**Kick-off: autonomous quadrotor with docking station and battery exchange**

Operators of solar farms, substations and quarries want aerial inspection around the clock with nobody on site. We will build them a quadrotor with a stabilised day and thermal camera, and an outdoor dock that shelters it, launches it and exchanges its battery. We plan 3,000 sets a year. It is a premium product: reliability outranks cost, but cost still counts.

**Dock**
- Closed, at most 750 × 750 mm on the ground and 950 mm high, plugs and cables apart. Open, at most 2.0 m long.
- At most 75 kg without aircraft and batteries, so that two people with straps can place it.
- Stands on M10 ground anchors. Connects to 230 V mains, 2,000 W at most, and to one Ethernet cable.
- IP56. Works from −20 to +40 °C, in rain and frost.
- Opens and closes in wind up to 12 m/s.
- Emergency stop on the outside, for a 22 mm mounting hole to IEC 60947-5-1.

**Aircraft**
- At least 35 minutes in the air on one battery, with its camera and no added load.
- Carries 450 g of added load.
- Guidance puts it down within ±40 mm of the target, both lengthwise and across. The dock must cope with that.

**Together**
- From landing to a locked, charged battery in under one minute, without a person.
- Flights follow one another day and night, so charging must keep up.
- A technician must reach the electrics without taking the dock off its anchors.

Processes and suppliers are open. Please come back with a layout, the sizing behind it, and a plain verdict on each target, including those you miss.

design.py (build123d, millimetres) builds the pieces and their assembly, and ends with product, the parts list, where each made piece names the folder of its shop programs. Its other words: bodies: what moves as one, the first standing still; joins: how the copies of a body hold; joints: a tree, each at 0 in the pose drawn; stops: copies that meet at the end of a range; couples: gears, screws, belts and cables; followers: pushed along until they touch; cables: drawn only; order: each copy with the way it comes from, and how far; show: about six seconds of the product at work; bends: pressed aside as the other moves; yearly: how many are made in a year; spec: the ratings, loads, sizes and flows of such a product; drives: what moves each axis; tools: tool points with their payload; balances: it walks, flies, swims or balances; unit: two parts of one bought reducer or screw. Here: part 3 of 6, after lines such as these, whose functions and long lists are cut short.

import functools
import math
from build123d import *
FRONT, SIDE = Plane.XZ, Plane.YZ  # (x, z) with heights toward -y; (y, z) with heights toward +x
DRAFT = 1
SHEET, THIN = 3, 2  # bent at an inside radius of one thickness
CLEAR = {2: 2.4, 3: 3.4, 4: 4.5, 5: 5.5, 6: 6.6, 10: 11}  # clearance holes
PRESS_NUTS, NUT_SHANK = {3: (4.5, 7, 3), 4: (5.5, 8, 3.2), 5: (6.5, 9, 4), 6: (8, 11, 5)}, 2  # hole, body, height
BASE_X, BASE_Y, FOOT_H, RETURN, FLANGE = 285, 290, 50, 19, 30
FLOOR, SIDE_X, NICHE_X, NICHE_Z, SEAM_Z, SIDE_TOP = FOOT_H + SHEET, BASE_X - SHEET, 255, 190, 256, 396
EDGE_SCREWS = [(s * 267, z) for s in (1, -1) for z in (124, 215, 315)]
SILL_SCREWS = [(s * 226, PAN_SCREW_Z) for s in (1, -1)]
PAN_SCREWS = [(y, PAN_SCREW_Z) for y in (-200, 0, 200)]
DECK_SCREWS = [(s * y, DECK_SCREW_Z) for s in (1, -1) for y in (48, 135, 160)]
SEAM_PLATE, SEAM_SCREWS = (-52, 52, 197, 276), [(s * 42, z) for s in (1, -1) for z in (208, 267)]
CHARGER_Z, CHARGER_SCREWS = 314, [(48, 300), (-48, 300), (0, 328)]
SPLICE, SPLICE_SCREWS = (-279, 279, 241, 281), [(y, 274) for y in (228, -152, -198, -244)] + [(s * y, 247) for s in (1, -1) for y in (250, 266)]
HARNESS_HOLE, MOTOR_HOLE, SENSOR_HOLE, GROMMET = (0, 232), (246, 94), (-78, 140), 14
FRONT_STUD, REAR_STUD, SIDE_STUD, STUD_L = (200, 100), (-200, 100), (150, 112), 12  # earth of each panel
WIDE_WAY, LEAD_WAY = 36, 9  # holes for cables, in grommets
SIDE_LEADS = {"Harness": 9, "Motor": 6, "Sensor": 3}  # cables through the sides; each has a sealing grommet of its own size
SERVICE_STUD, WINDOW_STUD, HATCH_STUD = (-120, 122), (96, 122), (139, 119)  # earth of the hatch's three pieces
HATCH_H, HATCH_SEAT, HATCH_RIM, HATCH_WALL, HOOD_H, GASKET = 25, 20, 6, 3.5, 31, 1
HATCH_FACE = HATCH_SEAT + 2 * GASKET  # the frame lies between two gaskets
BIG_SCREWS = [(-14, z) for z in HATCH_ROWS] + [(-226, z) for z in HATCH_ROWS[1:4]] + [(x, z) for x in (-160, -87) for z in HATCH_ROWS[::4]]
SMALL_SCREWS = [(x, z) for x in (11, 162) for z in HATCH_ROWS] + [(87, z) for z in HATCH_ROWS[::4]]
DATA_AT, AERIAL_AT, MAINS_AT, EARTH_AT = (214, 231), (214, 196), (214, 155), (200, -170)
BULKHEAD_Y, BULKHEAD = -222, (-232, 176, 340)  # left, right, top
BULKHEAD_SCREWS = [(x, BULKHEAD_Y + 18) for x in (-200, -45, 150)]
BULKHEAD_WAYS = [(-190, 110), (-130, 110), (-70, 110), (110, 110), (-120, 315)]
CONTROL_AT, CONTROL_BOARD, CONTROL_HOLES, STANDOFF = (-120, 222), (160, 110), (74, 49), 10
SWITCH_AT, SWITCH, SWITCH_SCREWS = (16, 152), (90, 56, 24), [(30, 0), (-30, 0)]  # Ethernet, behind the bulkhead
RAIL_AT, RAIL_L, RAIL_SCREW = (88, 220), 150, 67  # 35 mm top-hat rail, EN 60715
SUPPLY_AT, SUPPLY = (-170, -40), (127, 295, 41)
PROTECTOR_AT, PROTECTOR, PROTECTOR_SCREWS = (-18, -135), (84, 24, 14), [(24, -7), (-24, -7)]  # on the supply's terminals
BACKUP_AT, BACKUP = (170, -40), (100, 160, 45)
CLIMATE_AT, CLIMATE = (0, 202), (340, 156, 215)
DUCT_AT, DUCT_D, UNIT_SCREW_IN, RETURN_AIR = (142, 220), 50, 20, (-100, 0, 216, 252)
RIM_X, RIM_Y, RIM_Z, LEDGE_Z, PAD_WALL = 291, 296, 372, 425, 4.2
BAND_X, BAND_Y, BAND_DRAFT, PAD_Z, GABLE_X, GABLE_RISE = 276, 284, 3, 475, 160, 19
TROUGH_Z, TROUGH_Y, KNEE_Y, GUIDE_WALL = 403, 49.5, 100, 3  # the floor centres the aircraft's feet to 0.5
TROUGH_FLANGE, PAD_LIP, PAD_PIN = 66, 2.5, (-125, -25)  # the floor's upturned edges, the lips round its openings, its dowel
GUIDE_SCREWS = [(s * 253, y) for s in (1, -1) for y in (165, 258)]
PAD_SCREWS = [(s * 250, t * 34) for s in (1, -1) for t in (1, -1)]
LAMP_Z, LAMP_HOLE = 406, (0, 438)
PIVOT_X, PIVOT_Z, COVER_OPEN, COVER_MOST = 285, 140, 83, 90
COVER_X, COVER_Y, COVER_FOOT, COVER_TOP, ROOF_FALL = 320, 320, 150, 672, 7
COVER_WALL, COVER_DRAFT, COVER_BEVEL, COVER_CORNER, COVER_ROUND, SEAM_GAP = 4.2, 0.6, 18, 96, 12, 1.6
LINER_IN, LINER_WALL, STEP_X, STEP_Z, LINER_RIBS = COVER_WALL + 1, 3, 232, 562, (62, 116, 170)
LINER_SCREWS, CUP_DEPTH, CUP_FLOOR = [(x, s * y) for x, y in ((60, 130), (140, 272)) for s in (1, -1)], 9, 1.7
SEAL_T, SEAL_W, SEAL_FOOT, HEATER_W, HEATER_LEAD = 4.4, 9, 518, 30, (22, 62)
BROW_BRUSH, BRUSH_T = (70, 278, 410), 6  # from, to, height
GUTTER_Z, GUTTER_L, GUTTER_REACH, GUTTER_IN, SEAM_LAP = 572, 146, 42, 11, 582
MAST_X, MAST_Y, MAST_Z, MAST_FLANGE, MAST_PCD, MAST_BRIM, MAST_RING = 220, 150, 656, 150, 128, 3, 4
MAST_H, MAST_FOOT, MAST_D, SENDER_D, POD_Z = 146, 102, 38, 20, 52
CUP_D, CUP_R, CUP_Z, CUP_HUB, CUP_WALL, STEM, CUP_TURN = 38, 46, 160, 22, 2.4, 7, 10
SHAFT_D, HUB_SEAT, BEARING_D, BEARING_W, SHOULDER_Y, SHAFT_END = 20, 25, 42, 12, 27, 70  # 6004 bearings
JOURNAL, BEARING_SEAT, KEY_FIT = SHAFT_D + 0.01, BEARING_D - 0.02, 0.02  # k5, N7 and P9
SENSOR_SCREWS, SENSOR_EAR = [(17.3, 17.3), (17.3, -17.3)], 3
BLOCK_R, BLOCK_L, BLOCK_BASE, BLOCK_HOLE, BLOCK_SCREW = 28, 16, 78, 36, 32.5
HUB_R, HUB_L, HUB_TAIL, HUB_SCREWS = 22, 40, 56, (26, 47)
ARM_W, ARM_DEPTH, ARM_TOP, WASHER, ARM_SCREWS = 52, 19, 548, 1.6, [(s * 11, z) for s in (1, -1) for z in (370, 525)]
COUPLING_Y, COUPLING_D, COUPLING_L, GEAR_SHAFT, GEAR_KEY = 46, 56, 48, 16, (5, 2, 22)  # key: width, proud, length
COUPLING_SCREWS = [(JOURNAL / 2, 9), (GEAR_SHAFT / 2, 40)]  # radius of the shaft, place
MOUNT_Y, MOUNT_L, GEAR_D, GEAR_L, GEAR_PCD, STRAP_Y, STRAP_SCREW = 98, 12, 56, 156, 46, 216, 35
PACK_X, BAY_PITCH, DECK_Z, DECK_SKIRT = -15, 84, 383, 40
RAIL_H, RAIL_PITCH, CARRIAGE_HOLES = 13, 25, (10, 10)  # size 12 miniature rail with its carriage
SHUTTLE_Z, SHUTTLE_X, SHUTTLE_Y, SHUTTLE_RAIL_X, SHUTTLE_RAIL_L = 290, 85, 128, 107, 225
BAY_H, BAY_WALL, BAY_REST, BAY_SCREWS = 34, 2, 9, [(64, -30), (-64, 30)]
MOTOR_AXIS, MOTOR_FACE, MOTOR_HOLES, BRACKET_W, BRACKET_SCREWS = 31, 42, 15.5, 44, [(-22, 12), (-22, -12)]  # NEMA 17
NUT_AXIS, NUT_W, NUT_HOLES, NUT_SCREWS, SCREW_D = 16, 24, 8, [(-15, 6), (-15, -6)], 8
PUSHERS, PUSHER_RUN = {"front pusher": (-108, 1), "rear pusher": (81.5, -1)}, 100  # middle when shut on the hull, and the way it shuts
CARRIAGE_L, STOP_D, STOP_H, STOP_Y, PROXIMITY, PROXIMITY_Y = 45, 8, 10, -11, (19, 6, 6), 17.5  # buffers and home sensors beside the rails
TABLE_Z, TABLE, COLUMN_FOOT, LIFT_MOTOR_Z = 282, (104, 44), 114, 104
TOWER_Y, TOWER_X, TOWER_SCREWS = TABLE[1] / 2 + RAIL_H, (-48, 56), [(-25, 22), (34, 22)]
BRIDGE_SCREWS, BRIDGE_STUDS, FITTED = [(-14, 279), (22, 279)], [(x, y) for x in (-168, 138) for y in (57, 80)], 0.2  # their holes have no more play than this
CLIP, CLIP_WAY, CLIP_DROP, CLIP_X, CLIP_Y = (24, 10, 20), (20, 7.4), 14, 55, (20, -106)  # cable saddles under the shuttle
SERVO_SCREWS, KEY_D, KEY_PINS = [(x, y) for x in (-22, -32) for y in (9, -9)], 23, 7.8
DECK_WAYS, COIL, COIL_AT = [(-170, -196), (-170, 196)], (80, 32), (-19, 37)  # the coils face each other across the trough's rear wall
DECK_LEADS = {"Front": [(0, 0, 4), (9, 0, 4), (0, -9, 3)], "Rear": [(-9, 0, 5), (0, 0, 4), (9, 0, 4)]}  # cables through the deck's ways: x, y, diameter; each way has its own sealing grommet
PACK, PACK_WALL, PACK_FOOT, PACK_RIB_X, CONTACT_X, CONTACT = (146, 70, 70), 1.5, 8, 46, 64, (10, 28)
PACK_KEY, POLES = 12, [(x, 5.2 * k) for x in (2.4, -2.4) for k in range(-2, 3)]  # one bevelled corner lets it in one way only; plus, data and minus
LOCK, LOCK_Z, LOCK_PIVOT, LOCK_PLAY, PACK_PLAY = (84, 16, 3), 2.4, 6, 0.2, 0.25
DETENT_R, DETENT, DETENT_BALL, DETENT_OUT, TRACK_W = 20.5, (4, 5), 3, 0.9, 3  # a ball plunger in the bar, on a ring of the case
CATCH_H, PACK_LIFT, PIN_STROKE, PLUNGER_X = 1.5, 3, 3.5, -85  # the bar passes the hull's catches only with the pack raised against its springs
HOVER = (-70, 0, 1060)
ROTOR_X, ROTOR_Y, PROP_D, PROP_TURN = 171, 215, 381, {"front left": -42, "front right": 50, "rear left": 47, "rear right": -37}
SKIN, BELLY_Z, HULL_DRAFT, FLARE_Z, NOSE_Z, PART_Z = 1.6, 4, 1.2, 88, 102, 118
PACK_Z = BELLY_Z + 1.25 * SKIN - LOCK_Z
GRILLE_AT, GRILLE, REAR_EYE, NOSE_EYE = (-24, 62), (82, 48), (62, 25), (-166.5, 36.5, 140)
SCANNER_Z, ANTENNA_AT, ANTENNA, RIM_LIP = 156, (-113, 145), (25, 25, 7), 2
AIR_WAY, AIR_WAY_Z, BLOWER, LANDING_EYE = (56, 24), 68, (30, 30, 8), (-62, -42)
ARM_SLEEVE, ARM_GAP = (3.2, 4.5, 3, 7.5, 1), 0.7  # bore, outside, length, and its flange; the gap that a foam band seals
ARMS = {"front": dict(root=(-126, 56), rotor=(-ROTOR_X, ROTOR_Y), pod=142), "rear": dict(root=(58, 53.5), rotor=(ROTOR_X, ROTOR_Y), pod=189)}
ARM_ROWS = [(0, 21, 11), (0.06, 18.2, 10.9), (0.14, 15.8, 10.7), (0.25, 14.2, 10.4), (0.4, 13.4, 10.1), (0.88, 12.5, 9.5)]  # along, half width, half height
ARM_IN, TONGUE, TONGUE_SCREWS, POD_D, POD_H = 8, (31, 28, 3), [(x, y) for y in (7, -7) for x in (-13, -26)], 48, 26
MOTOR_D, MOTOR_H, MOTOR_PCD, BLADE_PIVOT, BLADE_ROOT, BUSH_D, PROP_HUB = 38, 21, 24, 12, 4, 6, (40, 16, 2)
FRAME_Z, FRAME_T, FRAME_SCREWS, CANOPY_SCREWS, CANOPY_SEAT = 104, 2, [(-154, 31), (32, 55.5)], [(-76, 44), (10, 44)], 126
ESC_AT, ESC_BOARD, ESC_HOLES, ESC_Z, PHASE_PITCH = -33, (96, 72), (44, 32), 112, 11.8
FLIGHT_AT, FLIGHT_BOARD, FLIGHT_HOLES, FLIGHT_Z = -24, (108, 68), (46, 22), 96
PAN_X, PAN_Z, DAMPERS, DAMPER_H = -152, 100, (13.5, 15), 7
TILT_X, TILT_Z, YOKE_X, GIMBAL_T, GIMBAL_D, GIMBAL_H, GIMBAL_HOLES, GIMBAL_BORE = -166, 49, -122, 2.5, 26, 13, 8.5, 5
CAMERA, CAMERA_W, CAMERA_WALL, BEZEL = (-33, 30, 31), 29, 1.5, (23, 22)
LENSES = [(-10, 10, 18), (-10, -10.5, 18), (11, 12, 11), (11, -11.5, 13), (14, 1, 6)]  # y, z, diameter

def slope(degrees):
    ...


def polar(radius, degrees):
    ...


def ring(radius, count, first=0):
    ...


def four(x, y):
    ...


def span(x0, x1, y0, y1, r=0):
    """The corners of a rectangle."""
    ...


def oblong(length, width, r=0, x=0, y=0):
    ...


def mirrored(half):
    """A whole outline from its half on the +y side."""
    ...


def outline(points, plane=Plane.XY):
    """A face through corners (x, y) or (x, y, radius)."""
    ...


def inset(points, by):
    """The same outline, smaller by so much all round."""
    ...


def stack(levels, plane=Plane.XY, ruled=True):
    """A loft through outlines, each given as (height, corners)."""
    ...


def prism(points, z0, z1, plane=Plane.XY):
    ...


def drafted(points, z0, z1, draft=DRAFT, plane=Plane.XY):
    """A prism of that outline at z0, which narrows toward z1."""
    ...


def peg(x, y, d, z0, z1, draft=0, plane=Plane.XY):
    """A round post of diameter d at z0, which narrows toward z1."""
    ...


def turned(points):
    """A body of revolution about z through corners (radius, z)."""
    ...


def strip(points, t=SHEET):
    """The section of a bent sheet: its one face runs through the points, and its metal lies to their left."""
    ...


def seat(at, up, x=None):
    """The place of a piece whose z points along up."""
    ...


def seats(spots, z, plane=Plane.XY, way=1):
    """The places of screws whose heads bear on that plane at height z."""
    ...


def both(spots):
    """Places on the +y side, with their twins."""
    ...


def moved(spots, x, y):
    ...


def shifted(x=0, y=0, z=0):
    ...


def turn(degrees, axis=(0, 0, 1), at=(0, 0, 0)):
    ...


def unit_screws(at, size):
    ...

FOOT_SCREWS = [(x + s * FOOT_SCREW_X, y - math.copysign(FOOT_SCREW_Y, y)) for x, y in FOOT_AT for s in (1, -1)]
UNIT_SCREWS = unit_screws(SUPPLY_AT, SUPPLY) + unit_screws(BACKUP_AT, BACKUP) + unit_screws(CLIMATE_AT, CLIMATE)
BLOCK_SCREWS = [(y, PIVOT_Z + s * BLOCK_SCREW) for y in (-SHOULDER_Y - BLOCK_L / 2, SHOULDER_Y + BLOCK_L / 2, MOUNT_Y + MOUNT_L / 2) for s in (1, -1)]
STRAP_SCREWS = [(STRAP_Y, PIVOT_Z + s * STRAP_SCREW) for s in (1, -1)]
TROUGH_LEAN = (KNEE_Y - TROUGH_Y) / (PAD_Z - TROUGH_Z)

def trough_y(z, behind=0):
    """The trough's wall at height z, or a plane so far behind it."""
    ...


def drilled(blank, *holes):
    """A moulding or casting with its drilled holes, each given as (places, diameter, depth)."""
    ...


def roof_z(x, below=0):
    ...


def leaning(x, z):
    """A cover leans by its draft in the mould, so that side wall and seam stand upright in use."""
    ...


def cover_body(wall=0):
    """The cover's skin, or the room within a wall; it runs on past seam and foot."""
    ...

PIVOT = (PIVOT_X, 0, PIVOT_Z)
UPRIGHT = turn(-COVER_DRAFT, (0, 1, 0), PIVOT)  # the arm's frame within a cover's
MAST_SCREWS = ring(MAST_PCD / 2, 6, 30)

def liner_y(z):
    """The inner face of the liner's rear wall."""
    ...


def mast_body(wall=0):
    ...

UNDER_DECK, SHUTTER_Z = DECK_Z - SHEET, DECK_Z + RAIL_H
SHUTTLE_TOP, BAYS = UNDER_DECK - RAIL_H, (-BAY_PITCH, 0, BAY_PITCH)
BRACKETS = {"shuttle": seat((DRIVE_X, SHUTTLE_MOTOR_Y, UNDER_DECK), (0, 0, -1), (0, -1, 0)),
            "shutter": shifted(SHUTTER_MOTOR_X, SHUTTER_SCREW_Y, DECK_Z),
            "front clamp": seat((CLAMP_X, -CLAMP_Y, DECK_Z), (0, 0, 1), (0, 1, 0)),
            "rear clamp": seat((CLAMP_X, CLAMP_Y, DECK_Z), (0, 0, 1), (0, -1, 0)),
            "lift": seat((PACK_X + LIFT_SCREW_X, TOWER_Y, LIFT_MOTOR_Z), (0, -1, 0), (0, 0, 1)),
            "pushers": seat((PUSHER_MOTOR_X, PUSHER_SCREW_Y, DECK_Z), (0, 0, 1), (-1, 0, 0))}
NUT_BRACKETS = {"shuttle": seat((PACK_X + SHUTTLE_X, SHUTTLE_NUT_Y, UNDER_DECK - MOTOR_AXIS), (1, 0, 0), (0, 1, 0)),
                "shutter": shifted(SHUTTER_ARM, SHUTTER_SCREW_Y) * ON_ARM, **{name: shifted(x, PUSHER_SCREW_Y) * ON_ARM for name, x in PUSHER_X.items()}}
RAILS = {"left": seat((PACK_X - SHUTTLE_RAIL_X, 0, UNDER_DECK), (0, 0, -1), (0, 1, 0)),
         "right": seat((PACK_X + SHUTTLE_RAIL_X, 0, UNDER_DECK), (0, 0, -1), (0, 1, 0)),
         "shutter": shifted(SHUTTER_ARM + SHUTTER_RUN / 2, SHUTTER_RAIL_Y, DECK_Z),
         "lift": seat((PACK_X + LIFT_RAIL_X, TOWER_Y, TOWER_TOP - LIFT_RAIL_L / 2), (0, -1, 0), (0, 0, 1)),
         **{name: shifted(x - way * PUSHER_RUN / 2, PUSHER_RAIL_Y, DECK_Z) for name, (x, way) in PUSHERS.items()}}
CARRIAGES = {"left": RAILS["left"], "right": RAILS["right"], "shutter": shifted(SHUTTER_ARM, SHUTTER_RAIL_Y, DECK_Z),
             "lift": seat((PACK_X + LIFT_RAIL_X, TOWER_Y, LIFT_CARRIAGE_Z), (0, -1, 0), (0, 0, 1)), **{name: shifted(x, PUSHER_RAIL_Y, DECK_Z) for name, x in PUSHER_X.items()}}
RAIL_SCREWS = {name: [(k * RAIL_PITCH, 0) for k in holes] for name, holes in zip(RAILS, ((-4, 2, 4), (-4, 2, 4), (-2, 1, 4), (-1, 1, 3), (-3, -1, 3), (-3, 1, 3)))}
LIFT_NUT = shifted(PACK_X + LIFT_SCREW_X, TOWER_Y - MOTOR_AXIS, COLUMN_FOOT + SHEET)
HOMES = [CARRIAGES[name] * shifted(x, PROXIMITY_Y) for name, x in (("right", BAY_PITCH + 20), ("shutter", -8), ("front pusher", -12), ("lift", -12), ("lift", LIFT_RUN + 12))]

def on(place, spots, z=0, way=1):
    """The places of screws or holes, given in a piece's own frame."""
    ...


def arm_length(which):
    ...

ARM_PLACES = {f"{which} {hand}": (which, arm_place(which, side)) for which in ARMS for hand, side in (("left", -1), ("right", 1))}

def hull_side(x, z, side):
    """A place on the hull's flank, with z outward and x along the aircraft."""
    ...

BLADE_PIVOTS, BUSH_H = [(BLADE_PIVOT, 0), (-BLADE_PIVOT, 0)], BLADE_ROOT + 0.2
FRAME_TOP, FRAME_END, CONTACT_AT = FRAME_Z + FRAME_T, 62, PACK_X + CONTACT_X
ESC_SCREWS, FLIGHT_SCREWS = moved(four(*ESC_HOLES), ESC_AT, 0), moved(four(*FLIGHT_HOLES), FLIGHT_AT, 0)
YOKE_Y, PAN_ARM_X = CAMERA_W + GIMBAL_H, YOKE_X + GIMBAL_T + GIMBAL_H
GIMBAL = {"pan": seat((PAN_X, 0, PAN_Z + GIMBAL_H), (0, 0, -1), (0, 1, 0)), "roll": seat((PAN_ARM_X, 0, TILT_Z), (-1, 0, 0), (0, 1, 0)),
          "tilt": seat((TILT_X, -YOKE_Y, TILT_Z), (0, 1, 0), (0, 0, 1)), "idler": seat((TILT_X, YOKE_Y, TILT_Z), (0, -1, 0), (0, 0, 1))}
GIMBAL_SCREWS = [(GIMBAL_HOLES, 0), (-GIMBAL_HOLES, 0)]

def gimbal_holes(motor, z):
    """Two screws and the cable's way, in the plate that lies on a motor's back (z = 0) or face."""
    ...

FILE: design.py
def make_yoke():
    r, back, y = GIMBAL_D / 2, YOKE_X + GIMBAL_T, YOKE_Y + GIMBAL_T
    with BuildPart() as yoke:
        extrude(outline(strip([(TILT_X - r, -y), (back, -y), (back, y), (TILT_X - r, y)], GIMBAL_T), Plane.XY.offset(TILT_Z)), r, both=True)
        fillet(yoke.edges().filter_by(Axis.Y).group_by(Axis.X)[0], r - 0.5)
        add(gimbal_holes("roll", GIMBAL_H) + gimbal_holes("tilt", 0) + gimbal_holes("idler", 0), mode=Mode.SUBTRACT)
    return yoke.part


CAP_WAY = span(8, 14, -1.5, 1.5)  # for the cable


def cap_body(wall=0):
    return turned([(0, -bool(wall)), (12.4 - wall, -bool(wall)), (12 - wall, 3.4 - wall, 1.6 - wall), (0, 4 - wall)])


def make_gimbal_cap():
    with BuildPart() as cap:
        add(cap_body())
        add(cap_body(1), mode=Mode.SUBTRACT)
        extrude(outline(CAP_WAY), 2, mode=Mode.SUBTRACT)
    return cap.part


def camera_body(wall=0):
    """Half of the camera's case: x forward to back, y its height, z from its middle to its flank."""
    front, back, half = CAMERA
    plan = inset(span(front, back, -half, half, 9), wall)
    return stack([(-bool(wall), plan), (CAMERA_W - 5 - wall * 0.4, inset(plan, 0.7)), (CAMERA_W - 1.5 - wall * 0.8, inset(plan, 2.2)), (CAMERA_W - wall, inset(plan, 5.5))])


def lens_window(grow=0):
    wide, high = BEZEL
    return [(-high - 0.6 - grow, -1), (high + 0.6 + grow, -1), (high + grow, wide + grow, 4), (-high - grow, wide + grow, 4)]


def make_camera_shell():
    with BuildPart() as shell:
        add(camera_body())
        add(camera_body(CAMERA_WALL), mode=Mode.SUBTRACT)
        extrude(outline(lens_window(), SIDE.offset(CAMERA[0] - 1)), 6, mode=Mode.SUBTRACT)
        with Locations((0, GIMBAL_HOLES, CAMERA_W), (0, -GIMBAL_HOLES, CAMERA_W)):
            Hole(CLEAR[2] / 2, 2)
        with Locations((0, 0, CAMERA_W)):
            Hole(GIMBAL_BORE / 2, 2)
    return shell.part


def make_lens_bezel():
    wide, high = BEZEL
    with BuildPart() as bezel:
        extrude(outline(oblong(2 * wide - 0.4, 2 * high - 0.4, 4)), 1.5)
        for y, z, d in LENSES:
            with Locations((y, z)):
                Hole(d / 2 + 0.1)
    return bezel.part


# ---------------------------------------------------------------- bought parts
HEADS = {"ISO7380": {3: (5.7, 1.65, 2), 4: (7.6, 2.2, 2.5), 5: (9.5, 2.75, 3), 6: (10.5, 3.3, 4)}, "ISO4762": {3: (5.5, 3, 2.5), 4: (7, 4, 3), 6: (10, 6, 5)},
         "ISO7045": {2: (4, 1.6, 1.4)}, "TAPPING": {3.9: (7.4, 3.2, 2.6)}, "flange head": {3: (9, 2, 2)}}  # across, high, socket
# Screws in metal have a locking patch, which also seals the threads that pass through the deck.
SCREWS = {"Foot screw": ("ISO7380", 6, 12), "Earth stud": ("ISO7380", 6, 16), "Unit screw": ("ISO7380", 4, 8), "Bulkhead screw": ("ISO7380", 4, 10),
          "Hat rail screw": ("ISO7380", 4, 8), "Board screw": ("ISO7380", 3, 6), "Tower screw": ("ISO7380", 4, 10), "Side screw": ("ISO7380", 4, 10),
          "Seam screw": ("ISO7380", 4, 10), "Charger screw": ("ISO7380", 4, 8), "Front screw": ("ISO7380", 4, 10), "Rear screw": ("ISO7380", 4, 10),
          "Deck screw": ("ISO7380", 4, 10), "Hatch screw": ("ISO7380", 4, 30), "Block screw": ("ISO4762", 6, 20), "Gearbox screw": ("ISO7380", 4, 20),
          "Strap screw": ("ISO7380", 4, 8), "Sensor screw": ("ISO4762", 3, 10), "Hub screw": ("ISO7380", 6, 20), "Shell screw": ("ISO7380", 5, 12),
          "Liner screw": ("TAPPING", 3.9, 9.5),
          "Mast screw": ("TAPPING", 3.9, 16), "Guide screw": ("TAPPING", 3.9, 9.5), "Pad screw": ("ISO7380", 4, 10), "Bracket screw": ("ISO7380", 4, 10),
          "Stepper screw": ("ISO4762", 3, 6), "Rail screw": ("ISO4762", 3, 8), "Carriage screw": ("ISO7380", 3, 6), "Shutter screw": ("ISO7380", 3, 5),
          "Nut screw": ("ISO7380", 3, 6), "Nut bracket screw": ("ISO7380", 3, 6), "Bay screw": ("ISO7380", 3, 5), "Servo screw": ("ISO7380", 3, 8),
          "Lock screw": ("flange head", 3, 6), "Frame screw": ("ISO7045", 2, 6), "Canopy screw": ("ISO7045", 2, 6), "Avionics screw": ("ISO7045", 2, 5),
          "Arm screw": ("ISO7380", 3, 10), "Motor screw": ("ISO7380", 3, 8), "Blade screw": ("ISO7380", 3, 10), "Gimbal screw": ("ISO7045", 2, 5),
          "Camera screw": ("ISO7045", 2, 4), "Pusher screw": ("ISO7380", 3, 5), "Bridge screw": ("ISO7380", 3, 6), "Home screw": ("ISO7380", 3, 10),
          "Terminal screw": ("ISO4762", 4, 20), "Switch screw": ("ISO7380", 4, 8), "Splice screw": ("ISO7380", 3, 8)}
UP = (Align.CENTER, Align.CENTER, Align.MIN)


@functools.cache
def make_screw(standard, d, length):
    across, high, socket = HEADS[standard][d]
    r, tip = across / 2, (0.8 * d, 0.4) if standard == "TAPPING" else (0.12 * d, 0.38 * d)
    head = [(r, 0.9 * high), (r - 0.1 * high, high)] if standard == "ISO4762" else [(r, 0.2 * high), (0.8 * r, 0.7 * high), (0.45 * r, high)]
    with BuildPart() as screw:
        add(turned([(0, -length), (tip[1], -length), (d / 2, tip[0] - length), (d / 2, 0), (r, 0), *head, (0, high)]))
        with BuildSketch(Plane.XY.offset(high)):
            RegularPolygon(socket / 2, 6, major_radius=False)
        extrude(amount=-0.55 * high, mode=Mode.SUBTRACT)
    return screw.part


@functools.cache
def make_ring(bore, outside, width):
    """A bearing's ring, a washer or a magnet."""
    with BuildPart() as part:
        Cylinder(outside / 2, width, align=UP)
        if bore:
            Hole(bore / 2)
    return part.part


@functools.cache
def make_nut(bore, across, high):
    with BuildPart() as nut:
        with BuildSketch():
            RegularPolygon(across / 2, 6, major_radius=False)
        extrude(amount=high)
        Hole(bore / 2)
    return nut.part


def make_lock_nut(bore, across, high):
    """With a captive toothed washer, which bites through the coat."""
    with BuildPart() as nut:
        add([make_nut(bore, across, high + 0.8), make_ring(bore, 1.2 * across, 0.8)])
    return nut.part


def make_press_nut(d):
    """Its knurled shank lies in the sheet, below z = 0."""
    hole, body, high = PRESS_NUTS[d]
    with BuildPart() as nut:
        add(turned([(d / 2, -NUT_SHANK), (hole / 2, -NUT_SHANK), (hole / 2, 0), (body / 2, 0), (body / 2, high - 0.5), (body / 2 - 0.5, high), (d / 2, high)]))
    return nut.part


def make_blind_nut():
    """A press nut M4 with a closed end, which keeps the deck tight."""
    hole, body, _ = PRESS_NUTS[4]
    with BuildPart() as nut:
        add(turned([(2, -NUT_SHANK), (hole / 2, -NUT_SHANK), (hole / 2, 0), (body / 2, 0), (body / 2, 6), (body / 2 - 1, 7), (0, 7), (0, 5.5), (2, 5.5)]))
    return nut.part


def make_arm_sleeve():
    """Takes a screw's force past the nylon. Its flange stands on z = 0."""
    bore, outside, length, flange, thick = ARM_SLEEVE
    with BuildPart() as sleeve:
        add(turned([(bore / 2, -length), (outside / 2, -length), (outside / 2, 0), (flange / 2, 0), (flange / 2, thick), (bore / 2, thick)]))
    return sleeve.part


def make_arm_seal():
    """Foam tape, 1 thick, round an arm's root; hull and canopy squeeze it by 30%."""
    _, half, high = ARM_ROWS[0]
    lean, r = high * slope(3), (high + 1) * 0.72
    section = [(half, 0), (half - lean, high, r), (lean - half, high, r), (-half, 0), (lean - half, -high, r), (half - lean, -high, r)]
    with BuildPart() as seal:
        add(prism(inset(section, -1), 1 - ARM_IN, 0, SIDE))
        add(prism(section, 1 - ARM_IN, 0, SIDE), mode=Mode.SUBTRACT)
    return seal.part


def make_block(size):
    """A gap pad, a brush strip or a cased module, on z = 0."""
    with BuildPart() as block:
        Box(*size, align=UP)
    return block.part


def make_cable_saddle():
    with BuildPart() as saddle:
        Box(*CLIP, align=UP)
        extrude(outline(oblong(*CLIP_WAY, 3, 0, CLIP_DROP), FRONT), CLIP[1], both=True, mode=Mode.SUBTRACT)
    return saddle.part


def make_rail_stop():
    with BuildPart() as buffer:
        add([peg(0, 0, STOP_D, 0, STOP_H), peg(0, 0, 3, 0, -5)])
    return buffer.part


def make_proximity_sensor():
    with BuildPart() as sensor:
        Box(*PROXIMITY, align=UP)
        Hole(3.2 / 2)
    return sensor.part


def make_set_screw(d):
    with BuildPart() as screw:
        add(turned([(0, -8), (0.35 * d, -8), (d / 2, 0.15 * d - 8), (d / 2, 0), (0, 0)]))
        with BuildSketch():
            RegularPolygon(d / 4, 6, major_radius=False)
        extrude(amount=-0.6 * d, mode=Mode.SUBTRACT)
    return screw.part


def make_key(key):
    """Lies on z = 0, along x."""
    with BuildPart() as part:
        with BuildSketch():
            SlotOverall(key[2], key[0])
        extrude(amount=key[1])
    return part.part


def make_standoff():
    with BuildPart() as post:
        add([make_nut(3, 5.5, STANDOFF), peg(0, 0, 3, -5, 2)])
    return post.part


def make_grommet(hole, bore, t=SHEET, lip=1):
    r, under = hole / 2, -t - 1.5 * lip
    with BuildPart() as grommet:
        add(turned([(bore / 2, under), (r + lip, under), (r + lip, -t), (r, -t), (r, 0), (r + 3 * lip, 0), (r + 3 * lip, 2.5 * lip, lip), (bore / 2, 2.5 * lip)]))
    return grommet.part


def make_deck_grommet(end):
    """Seals one of the deck's cable ways round its three leads."""
    return drilled(make_grommet(WIDE_WAY, 0), *[(seats([(x, y)], 3), d, 8) for x, y, d in DECK_LEADS[end]])


def make_cable_bush():
    r = GIMBAL_BORE / 2
    with BuildPart() as bush:
        add(turned([(1.9, -2.4), (r - 0.05, -2.4), (r - 0.05, 0), (r + 1, 0), (r + 1, 0.5), (2.3, 0.5), (1.9, 0)]))
    return bush.part


def cased_unit(size, screws):
    """A sheet-metal case with cooling grooves on top and tapped holes below."""
    length, width, high = size
    with BuildPart() as unit:
        extrude(outline(oblong(length, width, 3)), high)
        with Locations((0, 0, high)):
            with GridLocations(9, 1, int(length / 9) - 2, 1):
                Box(4, width - 24, 8, mode=Mode.SUBTRACT)
        with Locations(*screws):
            Hole(4 / 2, 8)
    return unit.part


def make_power_supply():
    case = cased_unit(SUPPLY, unit_screws((0, 0), SUPPLY))
    return drilled(case, (seats(moved(PROTECTOR_SCREWS, *PROTECTOR_AT), SUPPLY[2]), 4, 8))


def make_protector():
    """Its two screws are the supply's 48 V terminals, so that no lead leaves them unprotected."""
    return drilled(make_block(PROTECTOR), (seats(PROTECTOR_SCREWS, 0), CLEAR[4], PROTECTOR[2]))


def make_network_switch():
    return cased_unit(SWITCH, SWITCH_SCREWS)


def make_backup_converter():
    return cased_unit(BACKUP, unit_screws((0, 0), BACKUP))


CHARGER = (190, 54, 62)


def make_charger():
    return cased_unit(CHARGER, moved(CHARGER_SCREWS, 0, -CHARGER_Z))


def make_climate_unit():
    length, width, high = CLIMATE
    with BuildPart() as unit:
        extrude(outline(oblong(length, width, 8)), high)
        add(peg(DUCT_AT[0] - CLIMATE_AT[0], DUCT_AT[1] - CLIMATE_AT[1], DUCT_D - 4.1, high, high + 18))
        add([peg(x, high / 2, 130, s * width / 2, s * (width / 2 - 6), plane=FRONT) - peg(x, high / 2, 40, -width, width, plane=FRONT) for x in (-80, 80) for s in (1, -1)], mode=Mode.SUBTRACT)
        with Locations(*unit_screws((0, 0), CLIMATE)):
            Hole(4 / 2, 8)
    return unit.part


def make_hat_rail():
    section = [(-17.5, 6.5), (-13.5, 6.5), (-13.5, 0), (13.5, 0), (13.5, 6.5), (17.5, 6.5), (17.5, 7.5), (12.5, 7.5), (12.5, 1), (-12.5, 1), (-12.5, 7.5), (-17.5, 7.5)]
    with BuildPart() as rail:
        extrude(outline(section, SIDE), RAIL_L / 2, both=True)
        with Locations((RAIL_SCREW, 0), (-RAIL_SCREW, 0)):
            Hole(CLEAR[4] / 2)
    return rail.part


def make_rail_device():
    """Two modules wide, to DIN 43880; it clips on the hat rail."""
    half = [(7.5, 17.6), (6.45, 17.6), (6.45, 17), (2.5, 18), (2.5, 19.2), (16, 19.2), (16, 20.5), (2.5, 20.5), (2.5, 42), (48, 42), (48, 22.5), (66, 22.5)]
    with BuildPart() as device:
        extrude(outline([(y, z) for z, y in mirrored(half)], SIDE), 17.5, both=True)
        with Locations((0, 0, 66)):
            Box(28, 10, 8)
    return device.part


def make_stop_button():
    with BuildPart() as button:
        add(turned([(0, -46), (11, -46), (11, 0), (31, 0), (33, 30), (29, 30), (27, 6), (6.1, 6), (6.1, -14), (0, -14)]))
        extrude(outline(span(-40, 40, -16, 16), Plane.XY.offset(8)), 30, mode=Mode.SUBTRACT)  # the guard is open at the sides
    return button.part


def make_stop_mushroom():
    with BuildPart() as head:
        add(turned([(0, -10), (6, -10), (6, 12), (14, 12), (14, 20), (20, 22), (20, 32, 4), (0, 35)]))
    return head.part


def make_socket():
    with BuildPart() as socket:
        add(turned([(0, -24), (12, -24), (12, 0), (16, 0), (16, 4), (11, 4), (11, 16), (0, 16)]))
    return socket.part


PLUG_L = 78


def make_plug():
    with BuildPart() as plug:
        add(turned([(11, 4), (15, 4), (15, 26, 2), (12, 28), (12, 54, 4), (8, 62), (6.5, PLUG_L), (0, PLUG_L), (0, 16), (11, 16)]))
    return plug.part


def make_aerial_socket():
    with BuildPart() as socket:
        add(turned([(0, -20), (8, -20), (8, 0), (12, 0), (12, 4), (10, 4), (10, 20, 2), (0, 20)]))
    return socket.part


def make_status_lamp():
    """Sits astride the pad's ledge."""
    with BuildPart() as lamp:
        add(drafted([(-30, LAMP_Z, 9), (30, LAMP_Z, 9), (0, LAMP_Z + 56, 9)], BAND_Y, RIM_Y + 11, 10, FRONT))
        extrude(outline(span(-40, 40, -RIM_Y, 0), Plane.XY.offset(LEDGE_Z)), -40, mode=Mode.SUBTRACT)
    return lamp.part


def make_coil(thick):
    with BuildPart() as coil:
        extrude(outline(oblong(*COIL, 10)), thick)
    return coil.part


def make_gear_motor():
    """Flange on z = 0: gearbox, motor, then brake and driver."""
    r, bore = GEAR_D / 2, GEAR_SHAFT / 2 + 0.1
    with BuildPart() as motor:
        add(turned([(bore, -3), (BLOCK_HOLE / 2 - 0.05, -3), (BLOCK_HOLE / 2 - 0.05, 0), (r, 0), (r, 74), (r - 1, 74), (r - 1, 76), (r, 76), (r, GEAR_L - 34),
                    (r - 2, GEAR_L - 32), (r - 2, GEAR_L, 4), (0, GEAR_L), (0, 20), (bore, 20)]))
        with Locations(*ring(GEAR_PCD / 2, 4, 45)):
            Hole(4 / 2, 12)
    return motor.part


GEAR_Y = MOUNT_Y + MOUNT_L


def make_gear_output():
    with BuildPart() as output:
        add(peg(0, 0, GEAR_SHAFT, SHAFT_END + 2 - GEAR_Y, 19.9))
        extrude(outline(span(-GEAR_SHAFT / 2 - GEAR_KEY[1], 0, -GEAR_KEY[0] / 2, GEAR_KEY[0] / 2), Plane.XY.offset(SHAFT_END + 3 - GEAR_Y)), GEAR_KEY[2])
    return output.part


def make_coupling():
    """It slips before gearbox or arm is harmed, and lets a hand lever a stopped cover open; the angle sensor is on the cover's side of it."""
    r, middle = COUPLING_D / 2, SHAFT_END + 1 - COUPLING_Y
    with BuildPart() as coupling:
        add(turned([(JOURNAL / 2, 0), (r, 0, 1), (r, 17), (r - 2, 17), (r - 2, 27), (r, 27), (r, COUPLING_L, 1), (GEAR_SHAFT / 2, COUPLING_L), (GEAR_SHAFT / 2, middle), (JOURNAL / 2, middle)]))
        add([prism(span(-12.8, 0, -3, 3), 0, middle), prism(span(-GEAR_SHAFT / 2 - GEAR_KEY[1] - 0.3, 0, -GEAR_KEY[0] / 2, GEAR_KEY[0] / 2), middle, COUPLING_L)], mode=Mode.SUBTRACT)
        add([peg(0, z, 5, 0, r + 1, plane=SIDE) for _, z in COUPLING_SCREWS], mode=Mode.SUBTRACT)
    return coupling.part


def make_saddle_clamp():
    r, base = GEAR_D / 2, NICHE_X - PIVOT_X
    outer = [(base, STRAP_SCREW + 5), (base + 1.5, STRAP_SCREW + 5), (base + 1.5, r + 1.5, 1.5), (r + 1.5, r + 1.5, r + 1.5)]
    with BuildPart() as clamp:
        extrude(outline(mirrored(outer)), 8, both=True)
        extrude(outline(mirrored([(base - 1, r), (r, r, r)])), 8, both=True, mode=Mode.SUBTRACT)
        with Locations(*seats([(STRAP_SCREW, 0), (-STRAP_SCREW, 0)], base, SIDE)):
            Hole(CLEAR[4] / 2, 2)
    return clamp.part


def make_angle_sensor():
    with BuildPart() as sensor:
        add(turned([(0, -1), (BLOCK_HOLE / 2 - 0.05, -1), (BLOCK_HOLE / 2 - 0.05, 0), (20, 0), (20, 12, 3), (0, 12)]))
        add(peg(0, 0, 2 * BLOCK_R, 0, SENSOR_EAR) & prism(span(0, BLOCK_R, -22, 22), 0, SENSOR_EAR))
        with Locations(*SENSOR_SCREWS):
            Hole(CLEAR[3] / 2)
    return sensor.part


def make_wind_sender():
    with BuildPart() as sender:
        add(turned([(0, -30), (SENDER_D / 2 - 0.05, -30), (SENDER_D / 2 - 0.05, 0), (11.5, 0), (11.5, 3), (2.05, 3), (2.05, -16), (0, -16)]))
    return sender.part


def make_wind_spindle():
    with BuildPart() as spindle:
        add(peg(0, 0, 4, -15.95, CUP_Z + 4 - MAST_H))
    return spindle.part


def make_weather_camera():
    """Sits on the mast's side; the dome is the rain sensor."""
    mast = mast_body()
    with BuildPart() as camera:
        add(turned([(0, 8), (19, 8), (19, 46, 16), (0, 46)]).moved(seat((0, 0, POD_Z), (-1, 0, 0))))
        add(peg(-22, POD_Z, 10, -10, -21, plane=FRONT))
        add(mast, mode=Mode.SUBTRACT)
    return camera.part


def make_cabin_camera():
    with BuildPart() as camera:
        extrude(outline(oblong(56, 40, 8)), 72)
        add(turned([(0, 72), (13, 72), (13, 86, 5), (0, 88)]))
    return camera.part


def make_junction_box():
    with BuildPart() as box:
        extrude(outline(oblong(30, 44, 4)), -16)
    return box.part


def make_seam_heater():
    """A foil on the inside of the shell, along the whole seam."""
    edge = [(leaning(SEAM_GAP + x, z), z) for x, z in ((0.5, SEAL_FOOT), (HEATER_W, SEAL_FOOT), (HEATER_W, 720), (0.5, 720))]
    outer, inner = (cover_body(wall) & prism(edge, -400, 400, FRONT) for wall in (COVER_WALL, COVER_WALL + 0.8))
    with BuildPart() as heater:
        add(outer)
        add(inner, mode=Mode.SUBTRACT)
    return heater.part

@functools.cache
def make_rail(length):
    with BuildPart() as rail:
        extrude(outline([(y, z) for z, y in mirrored([(0, 6), (4, 6), (5, 5), (6, 6), (8, 6)])], SIDE), length / 2, both=True)
        with Locations((0, 0, 8)):
            with GridLocations(RAIL_PITCH, 1, length // RAIL_PITCH, 1):
                CounterBoreHole(3.5 / 2, 3, 4.5)
    return rail.part


def make_carriage():
    with BuildPart() as carriage:
        extrude(outline(oblong(27, 10, 0.5, 0, RAIL_H - 5), SIDE), CARRIAGE_L / 2, both=True)
        extrude(outline([(y, z) for z, y in mirrored([(0, 6.05), (4.02, 6.05), (5, 5.07), (5.98, 6.05), (8.5, 6.05)])], SIDE), 23, both=True, mode=Mode.SUBTRACT)
        with Locations(*seats(four(*CARRIAGE_HOLES), RAIL_H)):
            Hole(3 / 2, 4)
    return carriage.part


@functools.cache
def make_stepper(length, bore):
    """NEMA 17, with its face on z = 0."""
    with BuildPart() as motor:
        Box(MOTOR_FACE, MOTOR_FACE, length, align=(Align.CENTER, Align.CENTER, Align.MAX))
        chamfer(motor.edges().filter_by(Axis.Z), 4)
        Cylinder(11, 2, align=UP)
        Hole(bore / 2 + 0.05, 30)
        if bore == SCREW_D:
            add(peg(0, 0, 22.2, -7.9, -28.1), mode=Mode.SUBTRACT)
        with Locations(*four(MOTOR_HOLES, MOTOR_HOLES)):
            Hole(3 / 2, 4.5)
    return motor.part


@functools.cache
def make_rod(d, length):
    """A stepper's lead screw, or a clamp's pin."""
    with BuildPart() as rod:
        add(turned([(0, -29.95), (d / 2, -29.95), (d / 2, length - 1.5), (d / 2 - 1.2, length), (0, length)]))
        if d == SCREW_D:  # the motor's rotor
            add(peg(0, 0, 22, -8, -28))
    return rod.part


def make_lead_nut():
    with BuildPart() as nut:
        add([make_ring(SCREW_D + 0.1, 22, 4), make_ring(SCREW_D + 0.1, 10.2, 15)])
        with Locations((0, NUT_HOLES), (0, -NUT_HOLES)):
            Hole(3 / 2)
    return nut.part


def make_servo():
    with BuildPart() as servo:
        extrude(outline(span(-36, 12, -14.5, 14.5, 2)), -34)
        Hole(8.1 / 2, 10)
        with Locations(*SERVO_SCREWS):
            Hole(3 / 2, 7)
    return servo.part


def make_servo_output():
    with BuildPart() as output:
        add([peg(0, 0, 8, -9.95, 0.3), peg(0, 0, 8, 0, SHEET) & prism(oblong(6, 9), 0, SHEET)])
    return output.part


@functools.cache
def make_contact_pin(high, stroke):
    """Ten pins on a carrier, which keeps them in the block."""
    with BuildPart() as pins:
        extrude(outline(oblong(*CONTACT, 1), Plane.XY.offset(1 + stroke)), 2)
        add([peg(x, y, 3, 2 + stroke, high) for x, y in POLES])
    return pins.part


@functools.cache
def make_contact_block(high, stroke):
    with BuildPart() as block:
        extrude(outline(oblong(14, 32, 2)), high - 1 - stroke)
        extrude(outline(oblong(CONTACT[0] + 0.1, CONTACT[1] + 0.1, 1), Plane.XY.offset(1)), 2 + 2 * stroke, mode=Mode.SUBTRACT)
        add([peg(x, y, 3.1, 2, high) for x, y in POLES], mode=Mode.SUBTRACT)
    return block.part


def make_pack_plunger():
    """Presses on the pack's front end as the contacts do on its rear end, so that it lies level on its lock."""
    with BuildPart() as body:
        add(turned([(0, -4.5), (2, -4.5), (2, 0), (4, 0), (4, 24), (2.05, 24), (2.05, 12 + PIN_STROKE), (3.05, 12 + PIN_STROKE), (3.05, 10 - PIN_STROKE), (0, 10 - PIN_STROKE)]))
    return body.part


def make_plunger_pin():
    with BuildPart() as pin:
        add(turned([(0, 10), (3, 10), (3, 12), (2, 12), (2, POST_H, 1), (0, POST_H)]))
    return pin.part


def make_detent_body():
    """Its mouth is z = 0."""
    (d, length), r = DETENT, DETENT_BALL / 2 + 0.05
    with BuildPart() as body:
        add(turned([(0, -length), (d / 2, -length), (d / 2, 0), (r - 0.15, 0), (r, -0.4), (r, -DETENT_BALL), (0, -DETENT_BALL)]))
    return body.part


def make_detent_ball():
    with BuildPart() as ball:
        Sphere(DETENT_BALL / 2)
    return ball.part


def make_cell_stack():
    """Six pouch cells, their protection board, and the contact bar that shows at both faces of the pack."""
    floor = PACK_FOOT + PACK_WALL
    with BuildPart() as cells:
        add([prism(span(-69, 54, -32, 32, 4), floor + 9.5 * k, floor + 9.5 * k + 9) for k in range(6)])
        add(prism(span(-67, 60, -28, 28, 2), floor + 1, floor + 55))
        add(prism(oblong(CONTACT[0] - 0.3, CONTACT[1] - 0.3, 2, CONTACT_X), PACK_FOOT, PACK[2]))
    return cells.part


def make_rotor_stator():
    """Base, bearing tube and twelve wound teeth."""
    with BuildPart() as stator:
        Cylinder(MOTOR_D / 2, 4.5, align=UP)
        Cylinder(8, MOTOR_H - 5.5, align=UP)
        with Locations((0, 0, 6)):
            with PolarLocations(11.5, 12):
                Box(9, 3.6, 9, align=UP)
        Hole(4.1 / 2)
        with Locations(*ring(MOTOR_PCD / 2, 3)):
            Hole(3 / 2, 4.5)
    return stator.part


def make_rotor_bell():
    r = MOTOR_D / 2
    with BuildPart() as bell:
        add(turned([(0, 0.5), (2, 0.5), (2, MOTOR_H - 5.45), (r - 2.5, MOTOR_H - 5.45), (r - 2.5, 5), (r, 5), (r, MOTOR_H - 2.5), (r - 2.5, MOTOR_H), (0, MOTOR_H)]))
        with Locations(*seats(BLADE_PIVOTS, MOTOR_H)):
            Hole(3 / 2, 5)
        with Locations(*[polar(11.5, a) for a in (60, 120, 240, 300)]):
            Hole(3)
    return bell.part


def make_gimbal_stator():
    with BuildPart() as stator:
        add(make_ring(8.1, GIMBAL_D, 7))
        with Locations(*GIMBAL_SCREWS):
            Hole(2 / 2, 4)
    return stator.part


def make_gimbal_rotor():
    r = GIMBAL_BORE / 2
    with BuildPart() as rotor:
        add(turned([(r, 1), (4, 1), (4, 7.1), (GIMBAL_D / 2, 7.1), (GIMBAL_D / 2, GIMBAL_H), (r, GIMBAL_H)]))
        with Locations(*seats(GIMBAL_SCREWS, GIMBAL_H)):
            Hole(2 / 2, 4)
    return rotor.part


def make_damper():
    with BuildPart() as damper:
        add(turned([(0, -FRAME_T), (1.7, -FRAME_T), (1.7, 0), (3, 0), (3.6, DAMPER_H / 2), (3, DAMPER_H), (1.7, DAMPER_H), (1.7, DAMPER_H + THIN), (0, DAMPER_H + THIN)]))
    return damper.part


def make_camera_module():
    """Its front is z = 0, behind the bezel."""
    with BuildPart() as module:
        extrude(outline(oblong(44, 42, 4)), -54)
        extrude(outline(oblong(2 * (CAMERA_W - CAMERA_WALL), 24), Plane.XY.offset(-40)), -12)
        add([turned([(0, 0), (d / 2, 0), (d / 2, 2.4), (d / 2 - 1, 2.4), (d / 2 - 1, 1.6), (0, 2.2)]).moved(shifted(y, z)) for y, z, d in LENSES])
    return module.part


def make_nose_camera():
    with BuildPart() as camera:
        add(turned([(0, -8), (6, -8), (6, -3.4), (4.45, -3.4), (4.45, 0.4), (7, 0.4), (7, 4.5, 3.5), (0, 5.5)]))
    return camera.part


def make_side_camera():
    with BuildPart() as camera:
        add(turned([(0, -4), (3.45, -4), (3.45, 0), (13, 0), (11.5, 11, 3), (7, 11), (7, 13, 1.5), (0, 14)]))
    return camera.part


def make_beacon():
    with BuildPart() as beacon:
        add(turned([(0, -4), (3.95, -4), (3.95, 0), (8, 0), (7, 15, 4), (0, 15)]))
    return beacon.part


def make_satellite_antenna():
    with BuildPart() as antenna:
        extrude(outline(oblong(*ANTENNA[:2], 5)), -ANTENNA[2])
    return antenna.part


def make_landing_camera():
    """Looks down through the belly; its shoulder lies on z = 0."""
    with BuildPart() as camera:
        add([peg(0, 0, 6.9, 0, -1.8), prism(oblong(10, 10, 1), 0, 9)])
    return camera.part


def make_blower():
    """Its eye lies on z = 0, and its mouth looks along y."""
    wide, high, thick = BLOWER
    with BuildPart() as blower:
        extrude(outline(oblong(wide, high, 3)), thick)
        add([peg(0, 0, wide - 7, 0, thick - 1) - peg(0, 0, 11, 1, thick), prism(span(-10, 10, 6, high), 1, thick - 1)], mode=Mode.SUBTRACT)
    return blower.part


def make_laser_scanner():
    with BuildPart() as scanner:
        add([peg(0, 0, 24, 0, 16), prism(oblong(28, 28, 6), 0, -16)])
    return scanner.part


def make_stub_antenna():
    with BuildPart() as stub:
        add(turned([(0, -3), (2.45, -3), (2.45, 13), (6, 16, 3), (6, 25, 5), (0, 25)]))
    return stub.part


# ---------------------------------------------------------------- places
SIDES = [Location(), turn(180)]  # right, left
OPENED = [side * turn(COVER_OPEN, (0, 1, 0), PIVOT) for side in SIDES]  # the arms
COVERS = [arm * UPRIGHT.inverse() for arm in OPENED]
MAST = COVERS[1] * shifted(MAST_X, MAST_Y, MAST_Z + GASKET)
CEILING = seat((0, 0, roof_z(0, LINER_IN + LINER_WALL)), (-slope(ROOF_FALL), 0, -1), (1, 0, -slope(ROOF_FALL)))
SEAM = seat((leaning(SEAM_GAP, 0), 0, 0), (-1, 0, -slope(COVER_DRAFT)), (0, -1, 0))
GUTTERS = [seat((leaning(SEAM_GAP, GUTTER_Z), s * liner_y(GUTTER_Z), GUTTER_Z), (0, -s, -slope(COVER_DRAFT)), (1, 0, 0)) for s in (-1, 1)]
ON_MOTOR_BRACKET = seat((0, 0, MOTOR_AXIS), (1, 0, 0), (0, 1, 0))
STEPPERS = {name: place * ON_MOTOR_BRACKET for name, place in BRACKETS.items()}
ON_NUT_BRACKET = seat((0, 0, NUT_AXIS), (1, 0, 0), (0, 0, 1))
NUTS = {name: NUT_BRACKETS[name] * ON_NUT_BRACKET if name in NUT_BRACKETS else LIFT_NUT * turn(90) for name in ("shuttle", "shutter", "lift", *PUSHERS)}
NUT_SEATS = [(0, NUT_HOLES), (0, -NUT_HOLES)]
TABLE_TOP = shifted(PACK_X, 0, TABLE_Z)
BAY_PLACES = [shifted(PACK_X, y, SHUTTLE_Z + SHEET) for y in BAYS]
AIR = shifted(*HOVER)
PACKS = [AIR * shifted(PACK_X, 0, PACK_Z)] + [bay * shifted(z=BAY_REST - PACK_FOOT) for bay in BAY_PLACES[::2]]
BAY_CONTACTS = [bay * shifted(CONTACT_X, 0, BAY_WALL) for bay in BAY_PLACES]
LOCKS = [pack * shifted(z=LOCK_Z) * turn(a) for pack, a in zip(PACKS, (-90, 0, 0))]
DETENTS = [lock * shifted(DETENT_R, 0, LOCK[2]) for lock in LOCKS]
PLUNGER, LOCK_SENSOR = AIR * seat((PLUNGER_X, 0, FRAME_Z), (0, 0, -1)), (PACK_X + LOCK[1] / 2 + 0.8 + PROXIMITY[0] / 2, LOCK[0] / 2 - 2, PACK_Z + LOCK_Z)
BLOWERS = [AIR * hull_side(GRILLE_AT[0] + s * (BLOWER[0] / 2 + 0.2), AIR_WAY_Z, -1) * seat((0, 0, -SKIN), (0, 0, -1), (-1, 0, 0)) for s in (-1, 1)]
SADDLES = [seat((CLIP_X, y, SHUTTLE_Z), (0, 0, -1), (1, 0, 0)) for y in CLIP_Y] + [seat((-54, TABLE[1] / 2 - SHEET, 176), (0, -1, 0), (1, 0, 0)),
                                                                                  seat((BACKUP_AT[0] - 45, -70, FLOOR + BACKUP[2]), (0, 0, 1), (0, 1, 0))]
# Brush strips reach 0.5 into the pad's rim, front and rear; at the sides the covers' skirts hang 220 below it. The notch in which the lamp shows stays open.
BROW_PILE = liner_y(BROW_BRUSH[2]) - RIM_Y + (BROW_BRUSH[2] - RIM_Z) * slope(DRAFT) + 0.5
BROW_BRUSHES = [seat((sum(BROW_BRUSH[:2]) / 2, s * liner_y(BROW_BRUSH[2]), BROW_BRUSH[2]), (0, -s, -slope(COVER_DRAFT)), (1, 0, 0)) for s in (-1, 1)]
PROTECTOR_SEAT = shifted(*SUPPLY_AT, FLOOR + SUPPLY[2]) * shifted(*PROTECTOR_AT)
POST, POST_H = AIR * seat((CONTACT_AT, 0, FRAME_Z), (0, 0, -1), (1, 0, 0)), FRAME_Z - PACK_Z - PACK[2]
SENDING = seat((COIL_AT[0], trough_y(TROUGH_Z + COIL_AT[1], GUIDE_WALL), TROUGH_Z + COIL_AT[1]), (0, 1, -TROUGH_LEAN), (1, 0, 0))
RECEIVING = AIR * hull_side(*COIL_AT, 1) * seat((0, 0, -SKIN), (0, 0, -1), (1, 0, 0))
ARM_LIST = [(which, AIR * place) for which, place in ARM_PLACES.values()]
PODS = [place * shifted(arm_length(which), 0, ARMS[which]["pod"] + POD_H / 2 - PART_Z) for which, place in ARM_LIST]
ROTORS = [Location(pod.position) * turn(PROP_TURN[name]) for name, pod in zip(ARM_PLACES, PODS)]
BLADES = [[rotor * turn(a) * shifted(BLADE_PIVOT, 0, MOTOR_H + BUSH_H / 2) for a in (0, 180)] for rotor in ROTORS]
GIMBALS = {name: AIR * place for name, place in GIMBAL.items()}
CAMERA_SHELLS = [AIR * seat((TILT_X, 0, TILT_Z), (0, s, 0), (1, 0, 0)) for s in (-1, 1)]
CAMERA_FRONT = AIR * seat((TILT_X + CAMERA[0] + 1.2, 0, TILT_Z), (-1, 0, 0), (0, -1, 0))


def panel(x=0, z=0, out=0):
    """A place on the front panel, or so far in front of it."""
    return seat((x, -BASE_Y - out, z), (0, -1, 0), (1, 0, 0))


def bulkhead(x, z, out=0):
    return panel(x, z, out - BULKHEAD_Y - BASE_Y)


def along_pivot(y, way=1):
    return seat((PIVOT_X, y, PIVOT_Z), (0, way, 0), (1, 0, 0))


def each(frames, places):
    return [frame * place for frame in frames for place in places]


def copies(piece, places):
    return [place * piece for place in places]


SCREW_SEATS = {
    "Foot screw": seats(FOOT_SCREWS, FLOOR),
    "Earth stud": seats([EARTH_AT], FOOT_H, way=-1),
    "Front screw": on(panel(), EDGE_SCREWS + SILL_SCREWS),
    "Rear screw": on(turn(180) * panel(), EDGE_SCREWS + SILL_SCREWS),
    "Side screw": each(SIDES, seats(PAN_SCREWS, NICHE_X, SIDE)),
    "Seam screw": each(SIDES, seats(SEAM_SCREWS, SIDE_X + SHEET, SIDE)),
    "Deck screw": each(SIDES, seats(DECK_SCREWS, SIDE_X, SIDE)),
    "Splice screw": each(SIDES, seats(SPLICE_SCREWS, SIDE_X, SIDE)),
    "Hatch screw": on(panel(), BIG_SCREWS + SMALL_SCREWS, HATCH_FACE + SHEET),
    "Unit screw": seats(UNIT_SCREWS, FOOT_H, way=-1),
    "Charger screw": each(SIDES, seats(CHARGER_SCREWS, SIDE_X, SIDE)),
    "Bulkhead screw": seats(BULKHEAD_SCREWS, FLOOR + SHEET),
    "Board screw": on(bulkhead(*CONTROL_AT), four(*CONTROL_HOLES), STANDOFF + 1.6),
    "Hat rail screw": on(bulkhead(*RAIL_AT), [(RAIL_SCREW, 0), (-RAIL_SCREW, 0)], 1),
    "Guide screw": each(SIDES, seats(GUIDE_SCREWS, PAD_Z - GUIDE_WALL - CUP_DEPTH - CUP_FLOOR, way=-1)),
    "Pad screw": seats(PAD_SCREWS, DECK_Z + SHEET),
    "Block screw": each(SIDES, seats(BLOCK_SCREWS, NICHE_X - SHEET, SIDE, -1)),
    "Gearbox screw": each(SIDES, on(along_pivot(MOUNT_Y), ring(GEAR_PCD / 2, 4, 45), way=-1)),
    "Strap screw": each(SIDES, seats(STRAP_SCREWS, NICHE_X + 1.5, SIDE)),
    "Sensor screw": each(SIDES, on(along_pivot(-SHOULDER_Y - BLOCK_L, -1), SENSOR_SCREWS, SENSOR_EAR)),
    "Shell screw": each(OPENED, seats(ARM_SCREWS, COVER_X + WASHER, SIDE)),
    "Hub screw": each(OPENED, seats([(0, PIVOT_Z + z) for z in HUB_SCREWS], COVER_X + WASHER, SIDE)),
    "Liner screw": each(COVERS, [seat((x, y, roof_z(x, LINER_IN) - CUP_DEPTH - CUP_FLOOR), (0, 0, -1)) for x, y in LINER_SCREWS]),
    "Mast screw": on(MAST, MAST_SCREWS, MAST_BRIM + MAST_RING),
    "Bracket screw": [p for place in BRACKETS.values() for p in on(place, BRACKET_SCREWS, -SHEET, -1)],
    "Stepper screw": [p for place in STEPPERS.values() for p in on(place, four(MOTOR_HOLES, MOTOR_HOLES), SHEET)],
    "Nut screw": [p for name, place in NUTS.items() for p in on(place, NUT_SEATS, -SHEET if name == "lift" else -THIN, -1)],
    "Nut bracket screw": [p for place in NUT_BRACKETS.values() for p in on(place, NUT_SCREWS, THIN)],
    "Rail screw": [p for name, place in RAILS.items() for p in on(place, RAIL_SCREWS[name], 3.5)],
    "Carriage screw": [p for name in ("left", "right", "lift") for p in on(CARRIAGES[name], four(*CARRIAGE_HOLES), RAIL_H + SHEET)],
    "Shutter screw": on(CARRIAGES["shutter"], four(*CARRIAGE_HOLES), RAIL_H + THIN),
    "Bay screw": [p for bay in BAY_PLACES for p in on(bay, BAY_SCREWS, BAY_WALL)],
    "Pusher screw": [p for name in PUSHERS for p in on(CARRIAGES[name], four(*CARRIAGE_HOLES), RAIL_H + THIN)],
    "Home screw": each(HOMES, [shifted(z=PROXIMITY[2])]),
    "Bridge screw": seats(BRIDGE_SCREWS, -TOWER_Y - 2 * SHEET, FRONT, -1),
    "Terminal screw": on(PROTECTOR_SEAT, PROTECTOR_SCREWS, PROTECTOR[2]),
    "Switch screw": on(bulkhead(*SWITCH_AT), SWITCH_SCREWS),
    "Tower screw": seats(moved(TOWER_SCREWS, PACK_X, TOWER_Y), FOOT_H, way=-1),
    "Servo screw": on(TABLE_TOP, SERVO_SCREWS),
    "Lock screw": each(PACKS, seats([(0, 0)], LOCK_Z - LOCK_PLAY, way=-1)),
    "Frame screw": on(AIR, both(FRAME_SCREWS), NOSE_Z, -1),
    "Avionics screw": on(AIR, ESC_SCREWS, ESC_Z + 1.6) + on(AIR, FLIGHT_SCREWS, FLIGHT_Z - 1.6, -1),
    "Canopy screw": on(AIR, both(CANOPY_SCREWS), CANOPY_SEAT + SKIN),
    "Arm screw": [p for _, place in ARM_LIST for p in on(place, TONGUE_SCREWS, TONGUE[2] + ARM_SLEEVE[4])],
    "Motor screw": [p for pod in PODS for p in on(pod, ring(MOTOR_PCD / 2, 3), -TONGUE[2] - ARM_SLEEVE[4], -1)],
    "Blade screw": [p for rotor in ROTORS for p in on(rotor, BLADE_PIVOTS, MOTOR_H + BUSH_H + PROP_HUB[2])],
    "Gimbal screw": [p for name, place in GIMBALS.items() for p in on(place, GIMBAL_SCREWS, -THIN if name == "pan" else -GIMBAL_T, -1)]
    + [p for name in ("pan", "roll") for p in on(GIMBALS[name], GIMBAL_SCREWS, GIMBAL_H + GIMBAL_T)],
    "Camera screw": [p for name in ("tilt", "idler") for p in on(GIMBALS[name], GIMBAL_SCREWS, GIMBAL_H + CAMERA_WALL)],
}
SET_SCREWS = each(OPENED, seats([(PIVOT_X, 0)], PIVOT_Z - HUB_SEAT / 2 - 8, way=-1) + [along_pivot(COUPLING_Y) * seat((r + 8, 0, z), (1, 0, 0)) for r, z in COUPLING_SCREWS])
# Screws above M3 that go into sheet have a press nut behind it: how far under the head it sits, and the sheet of each
EDGE_SHEETS = [[f"{name} side-{k}" for name in ("Lower", "Lower", "Upper")] for k in (1, 2)]
NUTTED = {
    "Foot screw": (2 * SHEET, [f"Foot-{k // 2 + 1}" for k in range(8)]),
    "Front screw": (2 * SHEET, EDGE_SHEETS[0] + EDGE_SHEETS[1] + ["Floor pan-1"] * 2), "Rear screw": (2 * SHEET, EDGE_SHEETS[1] + EDGE_SHEETS[0] + ["Floor pan-1"] * 2),
    "Side screw": (2 * SHEET, ["Floor pan-1"] * 6), "Bulkhead screw": (2 * SHEET, ["Floor pan-1"] * 3), "Tower screw": (2 * SHEET, ["Lift tower-1"] * 2),
    "Seam screw": (2 * SHEET, EDGE_SHEETS[0][1:] * 2 + EDGE_SHEETS[1][1:] * 2), "Deck screw": (2 * SHEET, ["Deck-1"] * 12),
    "Hatch screw": (HATCH_FACE + 2 * SHEET, ["Front panel-1"] * 24), "Hat rail screw": (1 + SHEET, ["Bulkhead-1"] * 2),
    "Strap screw": (1.5 + SHEET, [f"Lower side-{k // 2 + 1}" for k in range(4)]), "Bracket screw": (2 * SHEET, [f"Motor bracket-{k // 2 + 1}" for k in range(2 * len(BRACKETS))]),
    "Shell screw": (WASHER + COVER_WALL + SHEET, [f"Cover arm-{k // 4 + 1}" for k in range(8)]), "Nut bracket screw": (2 * THIN, [None] * 2 + ["Shutter-1"] * 2 + ["Pusher-1"] * 2 + ["Pusher-2"] * 2),
}
NUT_PLACES = {d: [(place * seat((0, 0, -depth), (0, 0, -1)), sheet) for name, (depth, sheets) in NUTTED.items() if SCREWS[name][1] == d
                  for place, sheet in zip(SCREW_SEATS[name], sheets) if sheet] for d in PRESS_NUTS}
INWARD = seat((0, 0, 0), (0, 0, -1))
EARTH_STUDS = {"Front panel-1": panel(*FRONT_STUD) * INWARD, "Rear panel-1": turn(180) * panel(*REAR_STUD) * INWARD,
               **{f"Lower side-{k + 1}": side * seats([SIDE_STUD], NICHE_X, SIDE, -1)[0] for k, side in enumerate(SIDES)},
               "Hatch frame-1": panel(*HATCH_STUD, GASKET + HATCH_SEAT - HATCH_WALL + SHEET) * INWARD,
               "Service plate-1": panel(*SERVICE_STUD, HATCH_FACE + SHEET) * INWARD, "Window plate-1": panel(*WINDOW_STUD, HATCH_FACE + SHEET) * INWARD}
STUDS = [*EARTH_STUDS.items(), *[("Deck-1", place) for place in seats(BRIDGE_STUDS, DECK_Z, way=-1) + seats([PAD_PIN], UNDER_DECK)]]
BLIND_NUTS = seats(PAD_SCREWS, UNDER_DECK, way=-1)
GROMMETS = {name: each(SIDES, seats([spot], x, SIDE)) for name, spot, x in zip(SIDE_LEADS, (HARNESS_HOLE, MOTOR_HOLE, SENSOR_HOLE), (SIDE_X, NICHE_X, NICHE_X))}
BUSHES = [place for name, z, side in (("pan", GIMBAL_H + GIMBAL_T, 1), ("roll", -GIMBAL_T, -1), ("roll", GIMBAL_H + GIMBAL_T, 1), ("tilt", -GIMBAL_T, -1), ("tilt", GIMBAL_H + CAMERA_WALL, 1))
          for place in on(GIMBALS[name], [(0, 0)], z, side)]
WIDE_GROMMETS = [bulkhead(*at) for at in BULKHEAD_WAYS]
SLEEVES = each(SCREW_SEATS["Shell screw"] + SCREW_SEATS["Hub screw"], [shifted(z=-WASHER - COVER_WALL)])
